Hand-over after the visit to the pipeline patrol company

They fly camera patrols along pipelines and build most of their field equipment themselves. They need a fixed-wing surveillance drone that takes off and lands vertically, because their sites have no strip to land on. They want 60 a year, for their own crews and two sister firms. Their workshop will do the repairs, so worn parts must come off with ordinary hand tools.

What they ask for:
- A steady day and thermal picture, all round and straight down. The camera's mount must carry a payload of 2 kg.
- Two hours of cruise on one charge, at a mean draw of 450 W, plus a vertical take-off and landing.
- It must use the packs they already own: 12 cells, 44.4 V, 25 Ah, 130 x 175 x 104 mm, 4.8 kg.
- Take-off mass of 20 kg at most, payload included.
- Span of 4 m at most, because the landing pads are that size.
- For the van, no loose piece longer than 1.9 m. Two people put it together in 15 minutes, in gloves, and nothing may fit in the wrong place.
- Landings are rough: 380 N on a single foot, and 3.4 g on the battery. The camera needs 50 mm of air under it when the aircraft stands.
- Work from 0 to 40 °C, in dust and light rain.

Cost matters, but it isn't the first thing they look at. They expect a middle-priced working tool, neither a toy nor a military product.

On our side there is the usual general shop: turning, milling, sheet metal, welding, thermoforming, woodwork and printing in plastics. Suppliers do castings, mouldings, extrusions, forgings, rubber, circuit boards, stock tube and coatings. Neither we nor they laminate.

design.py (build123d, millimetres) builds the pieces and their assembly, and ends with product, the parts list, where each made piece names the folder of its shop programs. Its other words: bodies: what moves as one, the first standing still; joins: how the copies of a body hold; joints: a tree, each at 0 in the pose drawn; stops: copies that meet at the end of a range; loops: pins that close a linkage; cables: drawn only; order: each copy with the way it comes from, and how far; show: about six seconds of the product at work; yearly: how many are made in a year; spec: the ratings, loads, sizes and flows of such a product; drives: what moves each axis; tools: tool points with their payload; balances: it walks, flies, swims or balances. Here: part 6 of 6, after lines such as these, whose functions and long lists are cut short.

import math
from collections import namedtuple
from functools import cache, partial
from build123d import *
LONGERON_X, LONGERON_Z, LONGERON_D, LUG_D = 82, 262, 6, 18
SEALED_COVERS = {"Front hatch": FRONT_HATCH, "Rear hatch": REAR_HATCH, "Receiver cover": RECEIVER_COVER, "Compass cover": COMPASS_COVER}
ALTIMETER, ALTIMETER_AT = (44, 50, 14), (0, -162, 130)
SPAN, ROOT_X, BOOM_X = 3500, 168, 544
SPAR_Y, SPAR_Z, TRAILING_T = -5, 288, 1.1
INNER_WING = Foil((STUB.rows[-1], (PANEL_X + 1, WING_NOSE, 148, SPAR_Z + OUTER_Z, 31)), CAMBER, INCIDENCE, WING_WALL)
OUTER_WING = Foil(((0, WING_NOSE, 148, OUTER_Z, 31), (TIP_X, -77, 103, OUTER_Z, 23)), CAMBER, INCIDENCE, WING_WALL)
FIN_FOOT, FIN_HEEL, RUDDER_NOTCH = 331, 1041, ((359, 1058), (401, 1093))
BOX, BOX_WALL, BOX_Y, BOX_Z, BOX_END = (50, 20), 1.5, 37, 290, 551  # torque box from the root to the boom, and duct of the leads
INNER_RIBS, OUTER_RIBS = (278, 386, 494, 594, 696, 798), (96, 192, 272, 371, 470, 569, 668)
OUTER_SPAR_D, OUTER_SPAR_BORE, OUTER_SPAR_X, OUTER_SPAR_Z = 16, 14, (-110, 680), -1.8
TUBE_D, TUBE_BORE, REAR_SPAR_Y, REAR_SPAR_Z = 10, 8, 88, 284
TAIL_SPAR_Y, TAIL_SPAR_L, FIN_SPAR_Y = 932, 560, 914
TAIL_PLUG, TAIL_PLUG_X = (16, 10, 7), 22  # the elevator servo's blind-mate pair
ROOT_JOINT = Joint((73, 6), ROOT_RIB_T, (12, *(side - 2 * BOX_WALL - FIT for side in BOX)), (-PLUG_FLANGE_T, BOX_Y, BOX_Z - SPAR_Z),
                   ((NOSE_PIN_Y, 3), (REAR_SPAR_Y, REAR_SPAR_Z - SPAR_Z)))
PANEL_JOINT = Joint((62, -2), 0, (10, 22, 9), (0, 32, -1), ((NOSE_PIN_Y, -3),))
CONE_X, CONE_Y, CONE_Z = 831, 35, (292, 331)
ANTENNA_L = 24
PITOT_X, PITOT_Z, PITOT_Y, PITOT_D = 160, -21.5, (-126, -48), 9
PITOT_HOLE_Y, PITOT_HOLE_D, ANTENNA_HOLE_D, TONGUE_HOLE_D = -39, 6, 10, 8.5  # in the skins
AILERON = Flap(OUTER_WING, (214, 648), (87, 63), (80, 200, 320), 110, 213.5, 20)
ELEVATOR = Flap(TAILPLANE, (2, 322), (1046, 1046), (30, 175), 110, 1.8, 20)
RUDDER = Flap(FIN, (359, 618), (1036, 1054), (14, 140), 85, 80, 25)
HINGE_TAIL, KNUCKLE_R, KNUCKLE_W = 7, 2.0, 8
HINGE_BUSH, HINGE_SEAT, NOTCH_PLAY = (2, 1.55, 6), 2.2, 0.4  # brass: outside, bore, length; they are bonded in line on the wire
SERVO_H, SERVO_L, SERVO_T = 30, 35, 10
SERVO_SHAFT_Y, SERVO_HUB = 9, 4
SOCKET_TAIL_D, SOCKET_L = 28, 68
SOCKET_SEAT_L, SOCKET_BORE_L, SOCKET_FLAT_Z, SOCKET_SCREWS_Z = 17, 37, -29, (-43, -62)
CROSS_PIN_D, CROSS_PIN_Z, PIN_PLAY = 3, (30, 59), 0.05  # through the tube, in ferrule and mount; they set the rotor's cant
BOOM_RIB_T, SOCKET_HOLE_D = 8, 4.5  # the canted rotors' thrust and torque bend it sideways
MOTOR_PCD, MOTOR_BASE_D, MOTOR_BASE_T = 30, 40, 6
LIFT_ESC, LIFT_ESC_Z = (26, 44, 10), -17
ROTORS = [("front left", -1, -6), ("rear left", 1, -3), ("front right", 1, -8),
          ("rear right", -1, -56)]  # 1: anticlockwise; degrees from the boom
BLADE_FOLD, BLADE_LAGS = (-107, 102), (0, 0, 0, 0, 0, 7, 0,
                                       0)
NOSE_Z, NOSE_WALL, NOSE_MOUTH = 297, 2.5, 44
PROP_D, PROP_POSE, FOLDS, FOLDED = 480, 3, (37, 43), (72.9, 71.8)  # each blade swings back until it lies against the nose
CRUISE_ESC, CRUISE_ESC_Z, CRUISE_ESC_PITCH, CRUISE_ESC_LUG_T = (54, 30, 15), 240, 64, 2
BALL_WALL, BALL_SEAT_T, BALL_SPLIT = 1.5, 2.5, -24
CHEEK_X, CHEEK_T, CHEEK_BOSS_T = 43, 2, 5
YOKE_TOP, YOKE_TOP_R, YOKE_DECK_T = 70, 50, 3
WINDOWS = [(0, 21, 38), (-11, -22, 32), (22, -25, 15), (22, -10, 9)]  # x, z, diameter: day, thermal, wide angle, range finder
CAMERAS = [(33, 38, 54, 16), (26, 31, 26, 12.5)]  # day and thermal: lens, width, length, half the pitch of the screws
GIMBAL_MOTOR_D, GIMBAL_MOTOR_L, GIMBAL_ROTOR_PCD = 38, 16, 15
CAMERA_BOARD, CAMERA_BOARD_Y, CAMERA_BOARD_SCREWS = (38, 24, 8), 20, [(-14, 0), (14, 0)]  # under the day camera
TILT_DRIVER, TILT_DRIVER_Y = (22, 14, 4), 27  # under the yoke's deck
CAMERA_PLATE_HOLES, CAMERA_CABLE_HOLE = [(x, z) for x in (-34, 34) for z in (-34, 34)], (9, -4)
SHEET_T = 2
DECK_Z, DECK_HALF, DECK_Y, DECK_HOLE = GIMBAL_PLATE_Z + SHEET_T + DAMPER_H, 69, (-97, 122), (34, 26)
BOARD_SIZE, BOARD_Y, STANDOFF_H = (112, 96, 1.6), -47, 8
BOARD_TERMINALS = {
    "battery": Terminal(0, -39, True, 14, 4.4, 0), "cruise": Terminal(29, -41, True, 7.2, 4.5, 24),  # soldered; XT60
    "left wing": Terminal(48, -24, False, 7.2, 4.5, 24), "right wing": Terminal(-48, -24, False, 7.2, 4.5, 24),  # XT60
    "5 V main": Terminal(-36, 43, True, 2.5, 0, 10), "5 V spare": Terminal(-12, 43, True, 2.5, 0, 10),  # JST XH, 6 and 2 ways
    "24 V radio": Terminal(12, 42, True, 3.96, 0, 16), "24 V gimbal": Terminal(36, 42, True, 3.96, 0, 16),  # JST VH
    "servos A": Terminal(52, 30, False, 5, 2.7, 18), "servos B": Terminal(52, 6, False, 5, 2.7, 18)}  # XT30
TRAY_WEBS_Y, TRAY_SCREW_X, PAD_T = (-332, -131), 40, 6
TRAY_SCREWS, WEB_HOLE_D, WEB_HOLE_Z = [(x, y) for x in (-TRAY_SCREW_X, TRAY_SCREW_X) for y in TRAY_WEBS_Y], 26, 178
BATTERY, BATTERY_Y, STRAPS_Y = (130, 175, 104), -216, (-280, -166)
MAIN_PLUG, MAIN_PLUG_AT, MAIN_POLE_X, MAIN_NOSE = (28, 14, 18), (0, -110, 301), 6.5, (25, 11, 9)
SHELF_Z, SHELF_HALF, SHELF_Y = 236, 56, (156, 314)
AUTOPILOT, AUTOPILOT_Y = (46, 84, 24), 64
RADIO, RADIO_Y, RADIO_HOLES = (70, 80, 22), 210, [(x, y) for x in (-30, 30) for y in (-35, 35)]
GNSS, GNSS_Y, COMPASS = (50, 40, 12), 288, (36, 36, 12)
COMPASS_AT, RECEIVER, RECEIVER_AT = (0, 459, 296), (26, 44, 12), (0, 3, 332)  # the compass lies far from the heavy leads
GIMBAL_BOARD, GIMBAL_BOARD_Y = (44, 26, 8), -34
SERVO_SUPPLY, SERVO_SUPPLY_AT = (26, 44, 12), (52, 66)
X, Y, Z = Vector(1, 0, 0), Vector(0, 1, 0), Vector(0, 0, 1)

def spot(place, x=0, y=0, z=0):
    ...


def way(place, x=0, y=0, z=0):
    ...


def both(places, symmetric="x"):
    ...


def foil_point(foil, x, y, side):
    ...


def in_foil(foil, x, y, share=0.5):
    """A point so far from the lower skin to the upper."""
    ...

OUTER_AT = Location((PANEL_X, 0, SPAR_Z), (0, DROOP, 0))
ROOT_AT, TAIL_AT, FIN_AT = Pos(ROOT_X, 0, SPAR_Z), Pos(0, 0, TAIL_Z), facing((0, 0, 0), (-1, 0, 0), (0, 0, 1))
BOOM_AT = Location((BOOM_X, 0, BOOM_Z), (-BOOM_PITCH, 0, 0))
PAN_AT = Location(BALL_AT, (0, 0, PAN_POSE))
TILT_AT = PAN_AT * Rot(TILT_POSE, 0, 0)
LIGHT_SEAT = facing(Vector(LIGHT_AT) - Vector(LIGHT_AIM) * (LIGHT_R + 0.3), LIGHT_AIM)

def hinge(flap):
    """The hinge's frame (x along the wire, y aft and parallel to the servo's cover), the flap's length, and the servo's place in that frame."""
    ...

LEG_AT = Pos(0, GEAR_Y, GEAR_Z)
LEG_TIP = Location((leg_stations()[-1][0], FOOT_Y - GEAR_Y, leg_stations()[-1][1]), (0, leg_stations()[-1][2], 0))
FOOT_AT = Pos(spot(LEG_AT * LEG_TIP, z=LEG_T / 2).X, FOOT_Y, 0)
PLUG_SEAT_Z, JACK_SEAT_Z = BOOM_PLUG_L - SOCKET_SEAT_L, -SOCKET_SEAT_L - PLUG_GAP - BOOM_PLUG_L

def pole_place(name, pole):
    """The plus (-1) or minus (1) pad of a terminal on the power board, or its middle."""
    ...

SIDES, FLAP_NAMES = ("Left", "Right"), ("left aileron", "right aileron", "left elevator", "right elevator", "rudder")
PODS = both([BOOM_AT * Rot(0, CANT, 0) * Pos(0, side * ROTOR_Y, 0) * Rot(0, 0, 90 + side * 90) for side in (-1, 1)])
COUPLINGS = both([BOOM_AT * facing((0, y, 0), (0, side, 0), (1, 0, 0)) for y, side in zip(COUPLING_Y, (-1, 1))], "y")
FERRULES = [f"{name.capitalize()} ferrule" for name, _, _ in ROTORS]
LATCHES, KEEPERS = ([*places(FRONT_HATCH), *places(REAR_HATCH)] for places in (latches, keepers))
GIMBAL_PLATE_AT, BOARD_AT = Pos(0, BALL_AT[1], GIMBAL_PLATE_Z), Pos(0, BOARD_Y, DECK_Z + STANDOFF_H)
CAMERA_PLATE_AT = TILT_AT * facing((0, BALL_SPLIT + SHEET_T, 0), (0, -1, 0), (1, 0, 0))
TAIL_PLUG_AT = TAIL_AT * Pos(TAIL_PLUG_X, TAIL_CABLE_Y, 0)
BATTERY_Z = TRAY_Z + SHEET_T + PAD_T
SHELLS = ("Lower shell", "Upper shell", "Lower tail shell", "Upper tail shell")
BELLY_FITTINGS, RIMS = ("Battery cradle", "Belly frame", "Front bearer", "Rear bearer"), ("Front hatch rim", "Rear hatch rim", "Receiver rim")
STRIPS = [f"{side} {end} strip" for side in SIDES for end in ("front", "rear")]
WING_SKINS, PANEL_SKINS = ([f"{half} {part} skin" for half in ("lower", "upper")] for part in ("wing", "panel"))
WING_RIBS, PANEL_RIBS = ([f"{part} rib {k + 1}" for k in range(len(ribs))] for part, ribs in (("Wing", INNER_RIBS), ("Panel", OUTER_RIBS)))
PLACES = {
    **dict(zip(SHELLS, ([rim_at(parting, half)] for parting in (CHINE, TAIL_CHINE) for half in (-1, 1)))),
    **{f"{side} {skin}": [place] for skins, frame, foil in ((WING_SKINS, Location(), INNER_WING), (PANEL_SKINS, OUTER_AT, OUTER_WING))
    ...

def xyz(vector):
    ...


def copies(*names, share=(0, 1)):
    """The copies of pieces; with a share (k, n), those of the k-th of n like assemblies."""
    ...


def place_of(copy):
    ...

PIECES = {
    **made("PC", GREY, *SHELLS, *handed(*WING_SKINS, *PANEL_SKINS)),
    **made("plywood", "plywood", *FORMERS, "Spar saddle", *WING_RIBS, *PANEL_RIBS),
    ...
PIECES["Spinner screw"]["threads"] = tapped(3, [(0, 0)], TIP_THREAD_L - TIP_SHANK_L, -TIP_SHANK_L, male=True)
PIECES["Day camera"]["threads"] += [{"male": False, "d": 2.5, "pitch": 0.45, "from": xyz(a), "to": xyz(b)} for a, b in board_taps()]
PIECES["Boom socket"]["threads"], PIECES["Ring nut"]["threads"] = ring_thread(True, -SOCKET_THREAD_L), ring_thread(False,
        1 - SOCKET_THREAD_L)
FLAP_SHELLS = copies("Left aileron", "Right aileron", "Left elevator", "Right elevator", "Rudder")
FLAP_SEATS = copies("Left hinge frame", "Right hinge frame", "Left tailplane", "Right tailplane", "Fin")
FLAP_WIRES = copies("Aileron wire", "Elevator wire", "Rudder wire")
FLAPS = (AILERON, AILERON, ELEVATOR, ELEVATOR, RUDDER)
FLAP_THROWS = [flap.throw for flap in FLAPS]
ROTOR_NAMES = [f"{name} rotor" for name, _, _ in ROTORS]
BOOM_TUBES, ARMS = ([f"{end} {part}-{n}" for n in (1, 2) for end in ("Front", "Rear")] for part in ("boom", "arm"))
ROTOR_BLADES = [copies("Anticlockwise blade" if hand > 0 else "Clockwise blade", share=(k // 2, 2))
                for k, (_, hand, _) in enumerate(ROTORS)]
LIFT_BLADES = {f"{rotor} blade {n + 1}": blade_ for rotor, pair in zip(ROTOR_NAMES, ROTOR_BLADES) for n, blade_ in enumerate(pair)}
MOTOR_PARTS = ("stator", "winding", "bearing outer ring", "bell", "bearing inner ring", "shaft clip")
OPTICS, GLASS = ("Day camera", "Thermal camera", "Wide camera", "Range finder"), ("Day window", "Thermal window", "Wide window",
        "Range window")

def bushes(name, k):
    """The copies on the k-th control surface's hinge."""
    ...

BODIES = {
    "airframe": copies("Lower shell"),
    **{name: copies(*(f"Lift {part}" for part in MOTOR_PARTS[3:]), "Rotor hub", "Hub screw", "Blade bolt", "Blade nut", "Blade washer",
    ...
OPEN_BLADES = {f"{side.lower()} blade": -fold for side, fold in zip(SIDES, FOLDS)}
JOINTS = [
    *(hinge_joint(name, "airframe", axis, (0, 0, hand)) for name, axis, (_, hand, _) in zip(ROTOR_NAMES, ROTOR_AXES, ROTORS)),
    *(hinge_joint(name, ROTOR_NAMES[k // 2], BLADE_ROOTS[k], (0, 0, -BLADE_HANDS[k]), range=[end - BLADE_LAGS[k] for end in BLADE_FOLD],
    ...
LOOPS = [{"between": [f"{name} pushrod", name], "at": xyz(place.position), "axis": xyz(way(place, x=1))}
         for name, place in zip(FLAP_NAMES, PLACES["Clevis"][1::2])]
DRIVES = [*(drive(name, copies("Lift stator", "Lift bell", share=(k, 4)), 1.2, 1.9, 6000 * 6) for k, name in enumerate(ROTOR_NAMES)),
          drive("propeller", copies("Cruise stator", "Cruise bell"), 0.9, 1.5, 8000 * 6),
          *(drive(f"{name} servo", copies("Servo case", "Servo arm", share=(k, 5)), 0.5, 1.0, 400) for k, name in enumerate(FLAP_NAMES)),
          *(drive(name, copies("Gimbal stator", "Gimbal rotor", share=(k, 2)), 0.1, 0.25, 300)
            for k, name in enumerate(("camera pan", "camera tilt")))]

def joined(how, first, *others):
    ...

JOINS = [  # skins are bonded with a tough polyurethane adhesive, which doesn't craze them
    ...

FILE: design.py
    *([servo, seat, "glue"] for servo, seat in zip(copies("Servo case"),
                                                   FLAP_SEATS)),  # bedded in silicone, which is cut to change one
    *([ring, stator, "glue"] for ring, stator in zip(copies("Slip ring"), copies("Gimbal stator"))),
    *joined("glue", "Gimbal yoke-1", "Slip ring stub-1"), *joined("glue", *copies("Camera ball", "Bearing cup"), "Slip ring stub-2"),
    *joined("press", *copies("Bearing cup", "Tilt bearing outer ring")),
    *joined("glue", *copies("Tilt axle", "Tilt bearing inner ring")), *joined("glue", *copies("Camera face", *GLASS)),
    *joined("glue", *copies("Camera plate", *OPTICS[2:]))]

# ---------------------------------------------------------------- order of assembly
UP, BELOW, LEFT, RIGHT, AFT, AHEAD = (Vector(v) for v in ((0, 0, 1), (0, 0, -1), (1, 0, 0), (-1, 0, 0), (0, 1, 0), (0, -1, 0)))


def put(names, side=None, travel=0):
    """One step: the copies come from that side."""
    return [{"put": list(names), **({"from": xyz(side), "travel": travel} if side else {})}]


def fit(names, travel=30, side=(0, 0, 1)):
    """A step for each copy, which comes from a side of its own frame: a screw along its axis."""
    return [step for name in names for step in put([name], way(place_of(name), *side), travel)]


def group(name, steps, side, travel):
    return [{"group": name, "steps": steps}, *put([f"@{name}"], side, travel)]


def closed(skins):
    return [*put(skins[:1], BELOW, 80), *put(skins[1:], UP, 80)]


def control_steps(k):
    """The surface on its wire, the servo under its cover, and the pushrod between them."""
    own = lambda *names: copies(*names, share=(k, 5))
    horn = PLACES["Horn"][k]
    aft, below, out = way(horn, x=1), way(horn, y=-1), way(place_of(FLAP_WIRES[k]), z=1)
    notch = [xyz(-out * (HINGE_BUSH[2] + 1)), xyz(-aft * 15)]
    surface = [*put([FLAP_SHELLS[k]]), *put(own("Horn"), below, 25), {"put": bushes("Flap bush", k), "path": notch}]
    link = [*put(own("Pushrod")), *fit(own("Lock nut", "Clevis"), 15, (0, 0, -1))]
    return [{"put": bushes("Knuckle bush", k), "path": [xyz(out * (KNUCKLE_W + 1)), xyz(aft * 80)]}, *group(FLAP_NAMES[k], surface, aft, 80),
            *put([FLAP_WIRES[k]], -out, round(FLAPS[k].wire_lead + hinge(FLAPS[k])[1]) + 30),
            *put(own("Servo case", "Servo arm"), below, 30), *put(own("Servo cover"), below, 30),
            *fit(own("Servo screw")), *group(f"{FLAP_NAMES[k]} pushrod", link, below, 20), *fit(own("Clevis pin"), 12, (0, 0, -1)),
            *fit(own("Clevis clip"), 6, (-1, 0, 0))]


def boom_steps(k):
    own = lambda *names: copies(*names, share=(k, 4))
    out, up = way(COUPLINGS[k], z=1), way(PODS[k], z=1)
    cover = [*put(own("Pod cover")), *put(own("Lift controller"), up, 30)]
    rotor = [*put(own("Rotor hub")), *fit(ROTOR_BLADES[k], 30, (1, 0, 0)), *fit(own("Blade washer"), 20, (0, 1, 0)),
             *fit(own("Blade bolt", "Blade nut"))]
    steps = [*put([f"{FERRULES[k]}-1"]), *fit(own("Plug pin"), 10, (0, 0, -1)), *put(own("Boom plug"), -out, 20), *put(own("Ring nut"), out, 80),
             *put([BOOM_TUBES[k]], out, 50), *put(own("Motor mount"), out, 40), *fit(own("Ferrule pin", "Mount pin"), 35),
             *put([ARMS[k]], out, 330), *put(own(*(f"Lift {part}" for part in MOTOR_PARTS)), up, 40), *fit(own("Lift motor screw")),
             *group(f"{ROTORS[k][0]} cover", cover, -up, 40), *fit(own("Pod screw")), *group(f"{ROTOR_NAMES[k]} blades", rotor, up, 20),
             *fit(own("Hub screw"))]
    return group(f"{ROTORS[k][0]} boom", steps, out, 40)


def wing_steps(k):
    """The inner wing's frame is bonded and wired in the open; the skins are closed over it, and it is plugged on. Then the outer panel."""
    side = lambda *parts: copies(*(f"{SIDES[k]} {part}" for part in parts))
    own = lambda *names: copies(*names, share=(k, 2))
    out, panel_out = (LEFT, RIGHT)[k], way(PLACES["Outer spar"][k], z=1)
    (root_inner, root_outer), (panel_inner, panel_outer) = (copies("Tongue screw", share=(n, 5)) for n in (k, 2 + k))
    sockets = [step for n in (2 * k, 2 * k + 1)
               for step in (*fit([f"Boom socket-{n + 1}"], 30, (-1, 0, 0)), *fit(copies("Socket screw", share=(n, 4))),
                            *fit(copies("Key pin", "Nut O-ring", share=(n, 4)), 25), *fit([f"Jack pin-{n + 1}"], 10, (0, 0, -1)),
                            *fit([f"Boom jack-{n + 1}"], 35, (0, 0, -1)))]
    body_rib, root_rib = own("Root rib")
    inner = [*put(own("Boom rib")), *sockets, *put(own("Main spar", "Rear spar"), out, 400), *put(own("Torque box"), -out, 20),
             *put(own("Box trim"), out, 10), *put(own("Root plug"), -out, 20),
             *put(own(*WING_RIBS[:3]), -out, 400), *put(own(*WING_RIBS[3:]), out, 380),
             *put(side("root block"), -out, 60), *put([root_rib], -out, 20), *put(side("end block"), out, 40),
             *put(own("Root nose tube", "Mid nose tube"), AHEAD, 20), *closed(side(*WING_SKINS)),
             *put(own("Spar bush"), out, 120), *(put(copies("Wing joiner"), -out, 350) if k == 0 else []),
             *put(own("Root pin"), -out, 40), *put(own("Panel socket"), panel_out, 20), *put(side("antenna cone"), UP, 20),
             *put(own("Antenna"), UP, 30)]
    light = way(PLACES["Tip light"][k], z=1)
    wire, pitot = way(PLACES["Wire guide"][k], z=1), [*put(copies("Pitot mount"), BELOW, 20), *put(copies("Pitot tube"), AHEAD, 50)]
    outer = [*put(own("Outer spar")), *put(own(*PANEL_RIBS), panel_out, 700), *put(side("hinge frame"), AFT, 100),
             *put(side("panel block"), -panel_out, 150), *put(own("Wire guide"), -wire, 220), *put(own("Panel nose tube"), AHEAD, 20),
             *put(side("lower panel skin"), BELOW, 50), *put(side("lamp holder"), UP, 30), *put(side("upper panel skin"), UP, 50),
             *put(own("Tip light"), light, 20), *put(side("lens"), light, 50), *(pitot if k == 0 else []), *control_steps(k),
             *put(own("Panel pin", "Panel plug"), -panel_out, 40)]
    return [*put([*own("Root socket"), f"Lock tongue-{k + 1}"], out, 40), *fit([root_inner]), *put([body_rib], out, 400),
            *group(f"{SIDES[k]} inner wing", inner, out, 700), *fit([root_outer]),
            *put([f"Lock tongue-{k + 3}"], panel_out, 40), *fit([panel_inner]), *group(f"{SIDES[k]} outer panel", outer, panel_out, 130),
            *fit([panel_outer])]


def deck_steps():
    """The camera is built into its ball, the ball into its yoke, and the yoke under the deck."""
    across_, front = way(PAN_AT, x=1), way(CAMERA_PLATE_AT, z=1)
    motor = lambda k: copies("Gimbal stator", "Gimbal rotor", share=(k, 2))
    slip_ring = lambda k: copies("Slip ring", "Slip ring stub", share=(k, 2))
    optics = [*put(copies("Camera plate")), *fit(copies("Camera grommet"), 10), *put(copies(*OPTICS[:2]), -front, 30),
              *fit(copies("Camera screw")), *put(copies(*OPTICS[2:]), front, 20), *fit(copies("Camera board", "Camera board screw"), 20)]
    bearing = [*put(copies("Bearing cup")), *put(copies("Tilt bearing outer ring", "Tilt bearing inner ring"), -across_, 15)]
    face = [*put(copies("Camera face")), *put(copies(*GLASS), front, 25)]
    ball = [*put(copies("Camera ball")), *put(motor(1), across_, 30), *fit(copies("Gimbal rotor screw", share=(1, 2)), 80),
            *group("tilt bearing", bearing, -across_, 15), *group("cameras", optics, front, 70), *group("face", face, front, 40),
            *fit(copies("Camera plate screw"))]
    gimbal = [*put(copies("Gimbal yoke")), *put(copies("Tilt driver"), BELOW, 130), *put(motor(0), UP, 20),
              *fit(copies("Gimbal rotor screw", share=(0, 2)), 130),
              *group("ball", ball, BELOW, 130), *fit(copies("Tilt stator screw")),
              *put(slip_ring(1), across_, 40), *put(copies("Tilt axle"), -across_, 30), *fit(copies("Axle screw")),
              *fit(copies("Cheek cap"), 25, (1, 0, 0)), *fit(copies("Cap screw")),
              *put(copies("Gimbal plate"), UP, 20), *fit(copies("Pan stator screw")), *put(slip_ring(0), UP, 30),
              *put(copies("Damper", "Gimbal controller"), UP, 20), *fit(copies("Damper screw", share=(0, 2)), 12)]
    deck = [*put(copies("Deck")), *fit(copies("Deck grommet"), 10), *put(copies("Standoff"), BELOW, 15), *put(copies("Catch post"), UP, 30),
            *group("gimbal", gimbal, BELOW, 30), *fit(copies("Damper screw", share=(1, 2))),
            *fit(copies("Catch washer"), 4), *fit(copies("Catch screw"), 6),
            *put(copies("Power board", "Flight controller", "Servo supply"), UP, 30), *fit(copies("Board screw"))]
    # the main socket is soldered to the board on the bench and comes up with it; wings and cruise drive are plugged in through the front hatch
    return [{"put": copies("Main socket"), "path": [xyz(BELOW * 45), xyz(AFT * 30), xyz(BELOW * 150)]}, *group("deck", deck, BELOW, 150),
            *fit(copies("Deck screw"), 100), *fit(copies("Main socket screw"), 70)]


def body_steps():
    motor = [*put(copies("Firewall")),
             *put(copies(*(f"Cruise {part}" for part in MOTOR_PARTS)), AFT, 40), *fit(copies("Cruise motor screw"))]
    nose = [*put(copies("Nose frame")), *group("cruise motor", motor, AFT, 170), *fit(copies("Firewall screw"))]
    shelf = [*put(copies("Radio shelf")), *put(copies("Radio", "Satellite receiver"), UP, 20), *fit(copies("Radio screw"))]
    controller = [*put(copies("Nose former")), *put(copies("Cruise controller"), AHEAD, 20),
                  *fit(copies("Controller screw", "Controller washer", "Controller nut"))]
    frame = [*put(copies("Front spar former")), *put(copies("Spar saddle"), AFT, 10), *put(copies("Rear spar former"), AFT, 10),
             *put(copies("Wing sleeve"), LEFT, 350), *put(copies("Longeron"), AHEAD, 400), *put(copies("Battery former"), AHEAD, 20),
             *put(copies("Rear former"), AFT, 20), *put(copies("Socket bridge"), UP, 50),
             *put(copies("Left stub block"), LEFT, 40), *put(copies("Right stub block"), RIGHT, 40)]
    spigot = [*put(copies("Tail frame")), *fit(copies("Safety switch")), *fit(copies("Switch nut"), 16)]
    back = [*put(copies("Upper shell")), *put(copies(*RIMS), BELOW, 100)]
    cone = [*put(copies("Lower tail shell")), *put(copies("Fin socket", "Stern post"), UP, 60)]
    return [*put(copies("Lower shell")), *put(copies(*BELLY_FITTINGS), UP, 170), *group("frame", frame, UP, 170),
            *group("nose", nose, UP, 130), *group("cruise controller", controller, UP, 130), *group("spigot", spigot, UP, 80),
            *put(copies(*STRIPS), UP, 100), *group("back", back, UP, 100),
            *group("tail cone", cone, BELOW, 80), *put(copies("Upper tail shell"), UP, 80),
            *put(copies("Gear spacer"), BELOW, 20), *put(copies("Gear plate"), UP, 220), *put(copies("Gear washer"), BELOW, 20),
            *fit(copies("Gear screw")), *put(copies("Left leg"), LEFT, 70), *put(copies("Right leg"), RIGHT, 70),
            *fit(copies("Leg bolt"), 210),
            *(step for foot, tip in zip(copies("Foot"), both([LEG_AT * LEG_TIP], "y")) for step in put([foot], way(tip, x=1), 25)),
            *fit(copies("Foot screw")),
            *put(copies("Ventral spar"), BELOW, 60), *put(copies("Ventral fin"), BELOW, 230), *put(copies("Tail foot"), BELOW, 20),
            *fit(copies("Tail foot screw")),
            *put(copies("Altimeter"), BELOW, 20), *put(copies("Battery tray"), UP, 180), *fit(copies("Tray screw"), 170),
            *put(copies("Battery pad"), UP, 170),
            *put(copies("Compass", "Pilot receiver"), UP, 90), *group("radio shelf", shelf, UP, 130),
            *fit(copies("Shelf screw"), 120)]


def tail_steps():
    halves = [step for k, out in enumerate((LEFT, RIGHT)) for step in group(f"{SIDES[k]} tail half",
            [*put([FLAP_SEATS[2 + k]]), *put(copies("Tail plug", "Tail bush", share=(k, 2)), -out, 45), *control_steps(2 + k)], out, 300)]
    return [*put(copies("Fin spar"), UP, 80), *put(copies("Fin"), UP, 230), *control_steps(4), *fit(copies("Rudder screw")),
            *fit(copies("Tail socket"), 20, (1, 0, 0)),
            *put(["Tail spar-1", "Lock tongue-5"], LEFT, 310),
            *halves, *fit(copies("Tongue screw", share=(4, 5)), 12)]


def closing_steps():
    """Propeller, battery, covers and hatches."""
    blades = [step for k in range(2) for step in (*fit([f"Folding blade-{k + 1}"], 30, (1, 0, 0)),
                                                  *fit(copies("Blade pivot", "Pivot nut", share=(k, 2)), 25))]
    return [*put(copies("Chin cover"), BELOW, 110), *put(copies("Collet", "Drive cone"), AHEAD, 20),
            *group("folding propeller", [*put(copies("Propeller yoke")), *blades], AHEAD, 40), *fit(copies("Propeller washer", "Propeller nut"), 20),
            *put(copies("Spinner"), AHEAD, 30), *fit(copies("Spinner screw")), *put(copies("Battery"), UP, 180),
            {"put": copies("Battery strap"), "in_place": "tied"}, *put(copies("Main plug"), UP, 70),
            *put(copies("Belly pan"), BELOW, 180), *put(copies(*(f"{name} seal" for name in SEALED_COVERS)), UP, 60),
            *put(copies(*SEALED_COVERS), UP, 60),
            *fit(copies("Cover screw"), 12),
            *(step for k, place in enumerate(LATCHES) for step in put(copies("Latch", "Keeper", share=(k, len(LATCHES))), way(place, z=1),
                    15)), *fit(copies("Latch screw"), 12)]


ORDER = [*body_steps(), *deck_steps(), *tail_steps(), *wing_steps(0), *wing_steps(1),
         *(step for k in range(4) for step in boom_steps(k)), *closing_steps()]

# ---------------------------------------------------------------- cables
# 44.4 V: battery with its 150 A fuse -> anti-spark plug -> shunt on the power board, 8 AWG; 52 A in hover, 140 A for seconds.
#   The plug cuts all drives. Each converter has a fuse of its own, rated 125 V, so that its short can't stop the rotors.
#   Each wing takes 62 A at most through an XT60, 10 AWG and its root plug, each lift controller (60 A) 31 A through 14 AWG and its boom plug,
#   the cruise controller (80 A) 34 A through an XT60 and 12 AWG. Three phase leads run to each motor, which is braked through them.
# 5 V, 1 A, twice: two 100 V converters on the board, either of which bears the 0.87 A -> flight controller, with the readings of current
#   and voltage. From its ports: satellite receiver, compass, pilot receiver, pitot sensor, tip lights (20 mA outputs), and the safety
#   switch, which blocks all motor signals.
# 7.4 V, 12 A, twice: two fused outlets -> two servo supplies, either of which bears five stalled servos (2.2 A each) -> servo rail of the
#   flight controller -> altimeter and five servos, through the root, panel and tail plugs.
# 24 V, 1 A, twice: one 100 V converter -> radio, 0.35 A, whose coaxial leads run to both wing antennas. The other, 0.65 A -> gimbal
#   controller, which drives the pan motor. Ten of the pan slip ring's twelve ways carry 24 V (2), return (2), Ethernet (4) and CAN (2) to the
#   tilt driver, which drives the tilt motor, and on through the tilt slip ring to the camera board, which feeds the cameras and senses
#   the ball's turning. The Ethernet takes the video on to the radio.
# Each grey lead has several cores (supply, return and signals), and the plugs on board and units aren't drawn
POLES = ((-1, "red rubber"), (1, "black rubber"))
SIGNAL, PHASE = "grey rubber", "black rubber"


def lead(d, finish, *points, frame=Location(), on="airframe"):
    """A cable through points of a frame, each a place or a pair of place and heading."""
    pairs = [p if len(p) == 2 else (p, None) for p in (tuple(p) for p in points)]
    return {"d": d, "finish": finish,
            "through": [[on, xyz(spot(frame, *p)), *([xyz(way(frame, *Vector(to).normalized()))] if to else [])] for p, to in pairs]}


def flipped(cables):
    flip = lambda v: [-v[0], *v[1:]]
    return [{**c, "through": [[on, *map(flip, rest)] for on, *rest in c["through"]]} for c in cables]


def both_sides(cables):
    return [*cables, *flipped(cables)]


def local(frame, point, heading):
    return spot(frame, *point), way(frame, *heading)


def terminal(name, pole=0):
    """Where a lead leaves the power board."""
    return spot(BOARD_AT, *pole_place(name, pole), BOARD_SIZE[2])


def from_board(name, pole=0):
    """A lead's first points: its pad, and the back of its plug."""
    return [(terminal(name, pole) + Z * z, Z) for z in (0, BOARD_TERMINALS[name].height)]


def root_end(y, side):
    """The last points of a lead that comes to the root socket (-1), or the first of one that leaves the root plug (1)."""
    x = ROOT_X + ROOT_JOINT.plug_at[0] + side * ROOT_JOINT.plug[0]
    return [((x + side * run, y, BOX_Z), X) for run in (0, 40)][::side]


def through_box(y):
    return [*root_end(y, 1), ((BOOM_X + 1, y, BOX_Z), X)]


def servo_inlet(flap):
    servo = hinge(flap)[0] * hinge(flap)[2]
    return [local(servo, (-SERVO_HUB - SERVO_H - back, 8, 0.5), X) for back in (10, 0)]


def supply_leads(pole, colour):
    x, (_, plug_y, plug_z), cruise, wing = pole * MAIN_POLE_X, MAIN_PLUG_AT, from_board("cruise", pole), from_board("left wing", pole)
    top, floor, y = plug_z + MAIN_PLUG[2], WEB_HOLE_Z, 23.5 - 3.5 * pole
    return [lead(6, colour, ((x, plug_y - 50, BATTERY_Z + BATTERY[2]), Z), ((x, plug_y - 50, top), Z), ((x, plug_y - 25, top + 25), Y),
                 ((x, plug_y, top), -Z)),
            lead(6, colour, ((x, plug_y, plug_z - MAIN_PLUG[2]), -Z), (terminal("battery", pole), -Z)),
            lead(4, colour, *cruise, (cruise[1][0] + (-7, -13, 14.5), (-1, -2, 0)), (cruise[1][0] + (-14, -26, 0), -Z),
                 ((10 + pole * 3, -114, floor + 17), (-0.4, 0, -1)), ((pole * 3, TRAY_WEBS_Y[1], floor), -Y),
                 ((pole * 3, TRAY_WEBS_Y[0], floor), -Y), ((pole * 3, -386, 208), (0, -1, 0.2)),
                 ((pole * 3, -402, CRUISE_ESC_Z - CRUISE_ESC[1] / 2), Z)),
            *both_sides([lead(4.5, colour, *wing, ((54 + 3 * pole, -12, 305), Y), ((LONGERON_X, y, BOX_Z + 2), X), *root_end(y, -1))])]


def boom_leads(side):
    """Plus, minus and signal: through the torque box to each coupling of a wing, and on to the controller in the pod."""
    cables = []
    for coupling, pod, toward, spar_y in zip(COUPLINGS, PODS, (-1, 1), (SPAR_Y, REAR_SPAR_Y)):
        up = round(way(coupling, y=1).Z)
        for n, (d, (x, z), pod_x) in enumerate(((3.5, (4.2, 5.5), -3.4), (3.5, (4.2, -5.5), 2), (1.6, (7.4, 0), -0.7))):
            colour = dict(POLES)[side * up * (1 if z > 0 else -1)] if z else SIGNAL
            run_y, y, pod_z = BOX_Y + toward * (16 - 4 * n), up * z, -3.4 if z else -6.4
            rib_x, jack = BOOM_RIB_T / 2 + (2.2 if z else 5.4), (5.8, 0.75 * y) if z else (x, y)  # beside or over the screws' heads
            cables += [lead(d, colour, *through_box(run_y), ((BOOM_X + 16, run_y + toward * 11, BOX_Z - 10), (0, toward, -1)),
                            local(BOOM_AT, (8 + 2.5 * n, spar_y + toward * 10, -8 - 2.5 * (n == 1)), Y * toward),
                            *(local(coupling, (rib_x, y, depth), Z) for depth in (-SOCKET_L, SOCKET_SCREWS_Z[0])),
                            local(coupling, (*jack, JACK_SEAT_Z), Z)),
                       lead(d, colour, local(coupling, (x, y, PLUG_SEAT_Z), Z), local(coupling, (x, y or -7 * up, CROSS_PIN_Z[0]), Z),
                            *(local(pod, (pod_x, y_, pod_z), -Y) for y_ in (120, 39)),
                            local(pod, (pod_x, LIFT_ESC[1] / 2, LIFT_ESC_Z + 8), -Y))]
        cables += [lead(2.5, PHASE, ((-LIFT_ESC[0] / 2, y, -11), -X), ((-19, y, -11), -X), ((-28.5, y, -1.5), Z),
                        ((-math.sqrt(MOTOR_BASE_D ** 2 / 4 - y * y), y, 8), X), frame=pod) for y in (-3, 0, 3)]
    return cables if side > 0 else flipped(cables)


def wing_leads():
    plug_l, (_, plug_y, plug_z) = PANEL_JOINT.plug[0], PANEL_JOINT.plug_at
    lamp = [local(LIGHT_SEAT, (0, 0, z), Z) for z in (-14, -4)]
    return [lead(4, SIGNAL, *through_box(BOX_Y - 3), (in_foil(INNER_WING, 811, plug_y - 2), X),
                 *(local(OUTER_AT, (-x, plug_y, plug_z), X) for x in (plug_l + 8, plug_l))),
            lead(2.5, PHASE, *through_box(BOX_Y + 3), (in_foil(INNER_WING, 811, CONE_Y), X),
                 ((CONE_X, CONE_Y, 298), Z), ((CONE_X, CONE_Y, CONE_Z[1] + 2 - ANTENNA_L), Z)),
            lead(2, SIGNAL, ((plug_l, plug_y + 5, plug_z), X), *((in_foil(OUTER_WING, x, plug_y + 5), X) for x in OUTER_RIBS[:2]),
                 *servo_inlet(AILERON), frame=OUTER_AT),
            lead(1.5, SIGNAL, ((plug_l, plug_y, plug_z), X),
                 *((in_foil(OUTER_WING, x, 24 if x > AILERON.ends[0] else plug_y, 0.7), X) for x in OUTER_RIBS),
                 *lamp, frame=OUTER_AT)]


def tail_leads():
    """The leads of both elevators and of the rudder, from the flight controller's rear ports."""
    port = lambda x: [((x, AUTOPILOT_Y + AUTOPILOT[1] / 2 - 6, DECK_Z + SHEET_T + AUTOPILOT[2] - 3), Z), ((x, 130, 276), Y)]
    cone = lambda x, y: [((x, 520, 280), Y), ((x, y - 30, 284), Y), ((x, y, FIN_FOOT), Z)]
    elevator = [*port(14), *cone(3, 890), ((8.3, FIN_SPAR_Y, 362), Y), ((3, 942, 364), (-0.3, 1, -0.1)), ((0, 958, 352), (0, 0.45, -1)),
                local(TAIL_PLUG_AT, (-TAIL_PLUG[0], 0, 0), X)]
    servo = [*(local(TAIL_PLUG_AT, (TAIL_PLUG[0] + x, 0, 0), X) for x in (0, 3)), *(local(TAIL_AT, *p) for p in servo_inlet(ELEVATOR))]
    rudder = [*port(0), *cone(0, 876), ((0, 880, 380), Z), ((8.3, FIN_SPAR_Y, 396), Y), ((0, 970, 390), Y),
              *(local(FIN_AT, *p) for p in servo_inlet(RUDDER))]
    return [*both_sides([lead(2, SIGNAL, *elevator), lead(2, SIGNAL, *servo)]), lead(2, SIGNAL, *rudder)]


def avionics_leads():
    half, front, rear, z = AUTOPILOT[0] / 2, AUTOPILOT_Y - AUTOPILOT[1] / 2, AUTOPILOT_Y + AUTOPILOT[1] / 2, DECK_Z + SHEET_T
    radio_y, radio_z, controller = RADIO_Y - RADIO[1] / 2, SHELF_Z + SHEET_T + 12, GIMBAL_PLATE_AT * Pos(0, GIMBAL_BOARD_Y, SHEET_T + 4)
    ahead = lambda x: [((x, front, z + 19), -Y), ((x, -30, 262), -Y), ((x, -92, 262), -Y), ((x, -112, 240), -Z)]
    aft = lambda x, dz: [((x, rear, z + dz), Y), ((x * 1.5, 165, 270), Y)]
    payload, floor = terminal("24 V gimbal"), WEB_HOLE_Z
    supply_x, supply_y, supply_z = *SERVO_SUPPLY_AT, z + SERVO_SUPPLY[2]
    return [*(lead(3, SIGNAL, *from_board(name), (((terminal(name).X + x) / 2, 11, 265), (x - terminal(name).X, 33, 0)),
                   ((x, front + 6, z + AUTOPILOT[2] - 3), -Z)) for name, x in (("5 V main", -14), ("5 V spare", 0))),
            lead(3.5, SIGNAL, *from_board("servos A"), ((supply_x, 0, 268), Y), ((supply_x, supply_y - 36, 259), Y),
                 ((supply_x, supply_y - 16, supply_z), -Z)),
            lead(3.5, SIGNAL, *from_board("servos B"), ((supply_x - 18, terminal("servos B").Y, 271), -X),
                 ((-supply_x, 0, 266), Y), ((-supply_x, supply_y - 36, 259), Y), ((-supply_x, supply_y - 16, supply_z), -Z)),
            *both_sides([lead(4, SIGNAL, ((supply_x, supply_y + 16, supply_z), Z), ((supply_x - 20, supply_y + 16, z + 40), -X),
                              ((supply_x - 38, supply_y + 16, z + AUTOPILOT[2]), -Z))]),
            lead(2.5, SIGNAL, *from_board("24 V gimbal"), ((payload.X - 1, 10, 263), Y), ((*DECK_HOLE, z + 14), -Z), ((*DECK_HOLE, z), -Z),
                 local(controller, (GIMBAL_BOARD[0] / 2, 5, 0), -X)),
            lead(2.5, SIGNAL, *from_board("24 V radio"), ((20, 14, 268), (0.5, 1, 0)), ((28, 110, 270), Y), ((28, radio_y, radio_z), Y)),
            lead(2, SIGNAL, ((half, 40, z + 14), X), ((DECK_HOLE[0] + 3, DECK_HOLE[1] + 3, z + 2), -Z),
                 ((DECK_HOLE[0] + 3, DECK_HOLE[1] + 3, z - 4), -Z), local(controller, (GIMBAL_BOARD[0] / 2, 10, 0), -X)),
            lead(2, SIGNAL, local(controller, (GIMBAL_BOARD[0] / 2, 0, 0), X),
                 *(((DECK_HOLE[0] + 3, DECK_HOLE[1] - 3, z + dz), Z) for dz in (-4, 2)), ((36, 40, 246), Y), ((34, 130, 248), Y),
                 ((24, radio_y, radio_z), Y)),
            *both_sides([lead(4, SIGNAL, ((half, 52, z + 12), X), (56, 46, 272), *root_end(BOX_Y + 2, -1)),
                         lead(2.5, PHASE, ((20, radio_y, radio_z), -Y), (44, 105, 276), (76, 58, 289), *root_end(BOX_Y + 12, -1))]),
            lead(2, SIGNAL, ((0, rear, z + 14), Y), ((0, radio_y, radio_z), Y)),
            lead(2, SIGNAL, *aft(-6, 18), ((-9, GNSS_Y - 14, 268), Y), ((-9, GNSS_Y, SHELF_Z + SHEET_T + GNSS[2]), -Z)),
            lead(2, SIGNAL, *aft(6, 18), ((9, 370, 284), Y), ((6, COMPASS_AT[1] - COMPASS[1] / 2, COMPASS_AT[2] + 6), Y)),
            lead(2, SIGNAL, *aft(-14, 18), ((-10, 520, 276), Y), local(PLACES["Safety switch"][0], (0, 0, -16), Z)),
            lead(2, SIGNAL, ((0, 50, z + AUTOPILOT[2]), Z), ((0, 50, 315), Z),
                 ((0, RECEIVER_AT[1] + RECEIVER[1] / 2, RECEIVER_AT[2] + 6), -Y)),
            lead(2, SIGNAL, *ahead(-18), ((-8, -114, floor + 14), -Z), ((-6, TRAY_WEBS_Y[1], floor - 5), -Y),
                 ((-4, -150, 168), (0, -1, -0.6)), ((0, ALTIMETER_AT[1], ALTIMETER_AT[2] + ALTIMETER[2]), -Z)),
            lead(2, SIGNAL, *ahead(-21), ((-8, -114, floor + 22), -Z), *(((0, y, floor + 6), -Y) for y in TRAY_WEBS_Y[::-1]),
                 ((-9, -386, 210), (0, -1, 0.2)), ((-9, -400, CRUISE_ESC_Z - CRUISE_ESC[1] / 2), Z)),
            *(lead(2.5, PHASE, ((x, -398, CRUISE_ESC_Z + CRUISE_ESC[1] / 2), Z), ((x, -411, 267.5), -Y), ((x, -502, 267.5), -Y),
                   ((x, -511.5, NOSE_Z - math.sqrt(MOTOR_BASE_D ** 2 / 4 - x * x)), Z)) for x in (-3, 0, 3))]


def gimbal_leads():
    """Supply and data run as two leads side by side. Each ends at a slip ring and goes on from its other side."""
    rear, stub = GIMBAL_BOARD_Y + GIMBAL_BOARD[1] / 2, CHEEK_X - GIMBAL_MOTOR_L - 3
    driver_y, driver_z = TILT_DRIVER_Y - TILT_DRIVER[1] / 2, YOKE_TOP - YOKE_DECK_T - TILT_DRIVER[2] / 2
    yoke = lambda y, z: [((TILT_DRIVER[0] / 2, TILT_DRIVER_Y + y, driver_z), X), ((27, 13 + y, 60), (0.5, -1, -0.2)),
                         ((36, y, 55), (1, -0.3, -0.35)), ((44, y, 52), (1, 0, -0.2)), ((50.5, y, 44), -Z), ((52, y, 12), -Z),
                         ((47, y, z), -X), ((CHEEK_X, y, z), -X)]
    ball = lambda *points, d=2, colour=SIGNAL: lead(d, colour, *points, frame=TILT_AT, on="camera ball")
    (hole_x, hole_z), board_y = CAMERA_CABLE_HOLE, CAMERA_BOARD_Y - CAMERA_BOARD[1] / 2
    under = WINDOWS[0][1] - CAMERAS[0][1] / 2
    board_z = under - CAMERA_BOARD[2] / 2
    pair = (-0.7, 0.7)
    return [*(lead(1.3, SIGNAL, ((x, rear, 7), Y), ((x, -7, 8), Y), ((x, 0, 0), -Z), frame=GIMBAL_PLATE_AT) for x in pair),
            lead(1.5, SIGNAL, ((18, rear, 6), Y), ((29, -8, 2), (0.3, 0.5, -1)), ((GIMBAL_MOTOR_D / 2, 0, -2.5), -X),
                 frame=GIMBAL_PLATE_AT),
            *(lead(1.3, SIGNAL, ((x, 0, YOKE_TOP - YOKE_DECK_T), -Z), ((x, 4.8, 62.9), Y), ((x, driver_y, driver_z), Y), frame=PAN_AT,
                   on="camera yoke") for x in pair),
            *(lead(1.3, SIGNAL, *yoke(y, z), frame=PAN_AT, on="camera yoke") for y, z in ((-1.5, 0), (0, 0), (1.5, 5.4))),
            *(ball(((stub, 0, z), -X), ((16, board_y, board_z + z), Y), d=1.3) for z in pair),
            ball(((-17, board_y, board_z - 2.5), -Y), ((-17, board_y - 7, under), Z)),
            ball(((-6, board_y, board_z), -Y), ((-6, board_y - 9, WINDOWS[1][1] + CAMERAS[1][1] / 2), (0, -0.6, -1))),
            *(ball(((hole_x + dx, board_y, board_z + dz), -Y), *(((hole_x + dx, y, hole_z + dz), -Y) for y in (-14, BALL_SPLIT - 1)),
                   ((hole_x + dx, BALL_SPLIT - 7.5 - dz, hole_z - 6.5), -Z),
                   ((x - 6.5, BALL_SPLIT - 6.5 - dz, z - 6 * (dx > 0)), X), d=d, colour=colour)
              for (x, z, _), dx, dz, d, colour in ((WINDOWS[2], -1, 0, 2, SIGNAL),
                                                   *((WINDOWS[3], 1, 0.6 * pole, 1.1, colour) for pole, colour in POLES)))]


PITOT_LEAD = lead(1.5, SIGNAL, ((PANEL_JOINT.plug[0], 27, PANEL_JOINT.plug_at[2]), X),
                  (in_foil(OUTER_WING, OUTER_RIBS[0], 25), X), ((PITOT_X - 3, SPAR_Y, OUTER_SPAR_Z - 10), -Y),
                  ((PITOT_X, PITOT_HOLE_Y + 9, OUTER_SPAR_Z - 8), -Y), (foil_point(OUTER_WING, PITOT_X, PITOT_HOLE_Y, -1), (0, -0.5, -1)),
                  ((PITOT_X, PITOT_Y[1], PITOT_Z), -Y),
                  frame=OUTER_AT)
CABLES = [*supply_leads(*POLES[0]), *supply_leads(*POLES[1]), *boom_leads(1), *boom_leads(-1), *both_sides(wing_leads()), PITOT_LEAD,
          *tail_leads(), *avionics_leads(), *gimbal_leads()]

SERVOS = [f"{name} servo" for name in FLAP_NAMES]
product = {
    "name": "VTOL fixed-wing surveillance drone",
    "yearly": 60,
    "pieces": PIECES, "bodies": BODIES, "joins": JOINS, "joints": JOINTS, "loops": LOOPS, "drives": DRIVES, "cables": CABLES,
    "order": ORDER,
    "stops": [{"joint": name, "at": low + fold, "between": [f"Folding blade-{k + 1}", other]}
              for k, (name, low) in enumerate(OPEN_BLADES.items())
              for fold, other in ((0, "Propeller yoke-1"), (FOLDED[k], f"{SHELLS[k]}-1"))],
    "tools": [{"on": "Gimbal plate-1", "at": xyz(GIMBAL_PLATE_AT.position), "payload_kg": 2}],
    "balances": True,
    "show": [
        {"move": dict(zip(SERVOS, FLAP_THROWS)), "seconds": 0.5},
        {"move": {servo: -throw for servo, throw in zip(SERVOS, FLAP_THROWS)}, "seconds": 0.7},
        {"move": {**dict.fromkeys(SERVOS, 0), **OPEN_BLADES, **{name: -lag for name, lag in zip(LIFT_BLADES, BLADE_LAGS) if lag},
                  **dict.fromkeys(ROTOR_NAMES, 360)}, "seconds": 0.8},
        {"move": {**dict.fromkeys(ROTOR_NAMES, 1800), "propeller": 1080, "camera tilt": 60}, "seconds": 2, "steady": True},
        {"move": {"propeller": 2520, "camera pan": 360, "camera tilt": 30}, "seconds": 2, "steady": True}],
    "spec": {"size": [SPAN, None, None], "grams": 15000,
             "volts": 44.4, "watts": 450, "run_hours": 2,  # in cruise; 2.3 kW in hover
             "loads": [  # each rotor's full thrust, and a landing at 3.4 g: on one foot, and the battery's weight
                 *({"on": mount, "newtons": 75, "way": xyz(way(pod, z=1)), "at": xyz(pod.position)}
                   for mount, pod in zip(copies("Motor mount"), PODS)),
                 {"on": "Foot-1", "newtons": 380, "way": [0, 0, 1], "at": xyz(FOOT_AT.position)},
                 {"on": "Battery-1", "newtons": 160, "way": [0, 0, -1], "at": [0, BATTERY_Y, BATTERY_Z]}]},
}
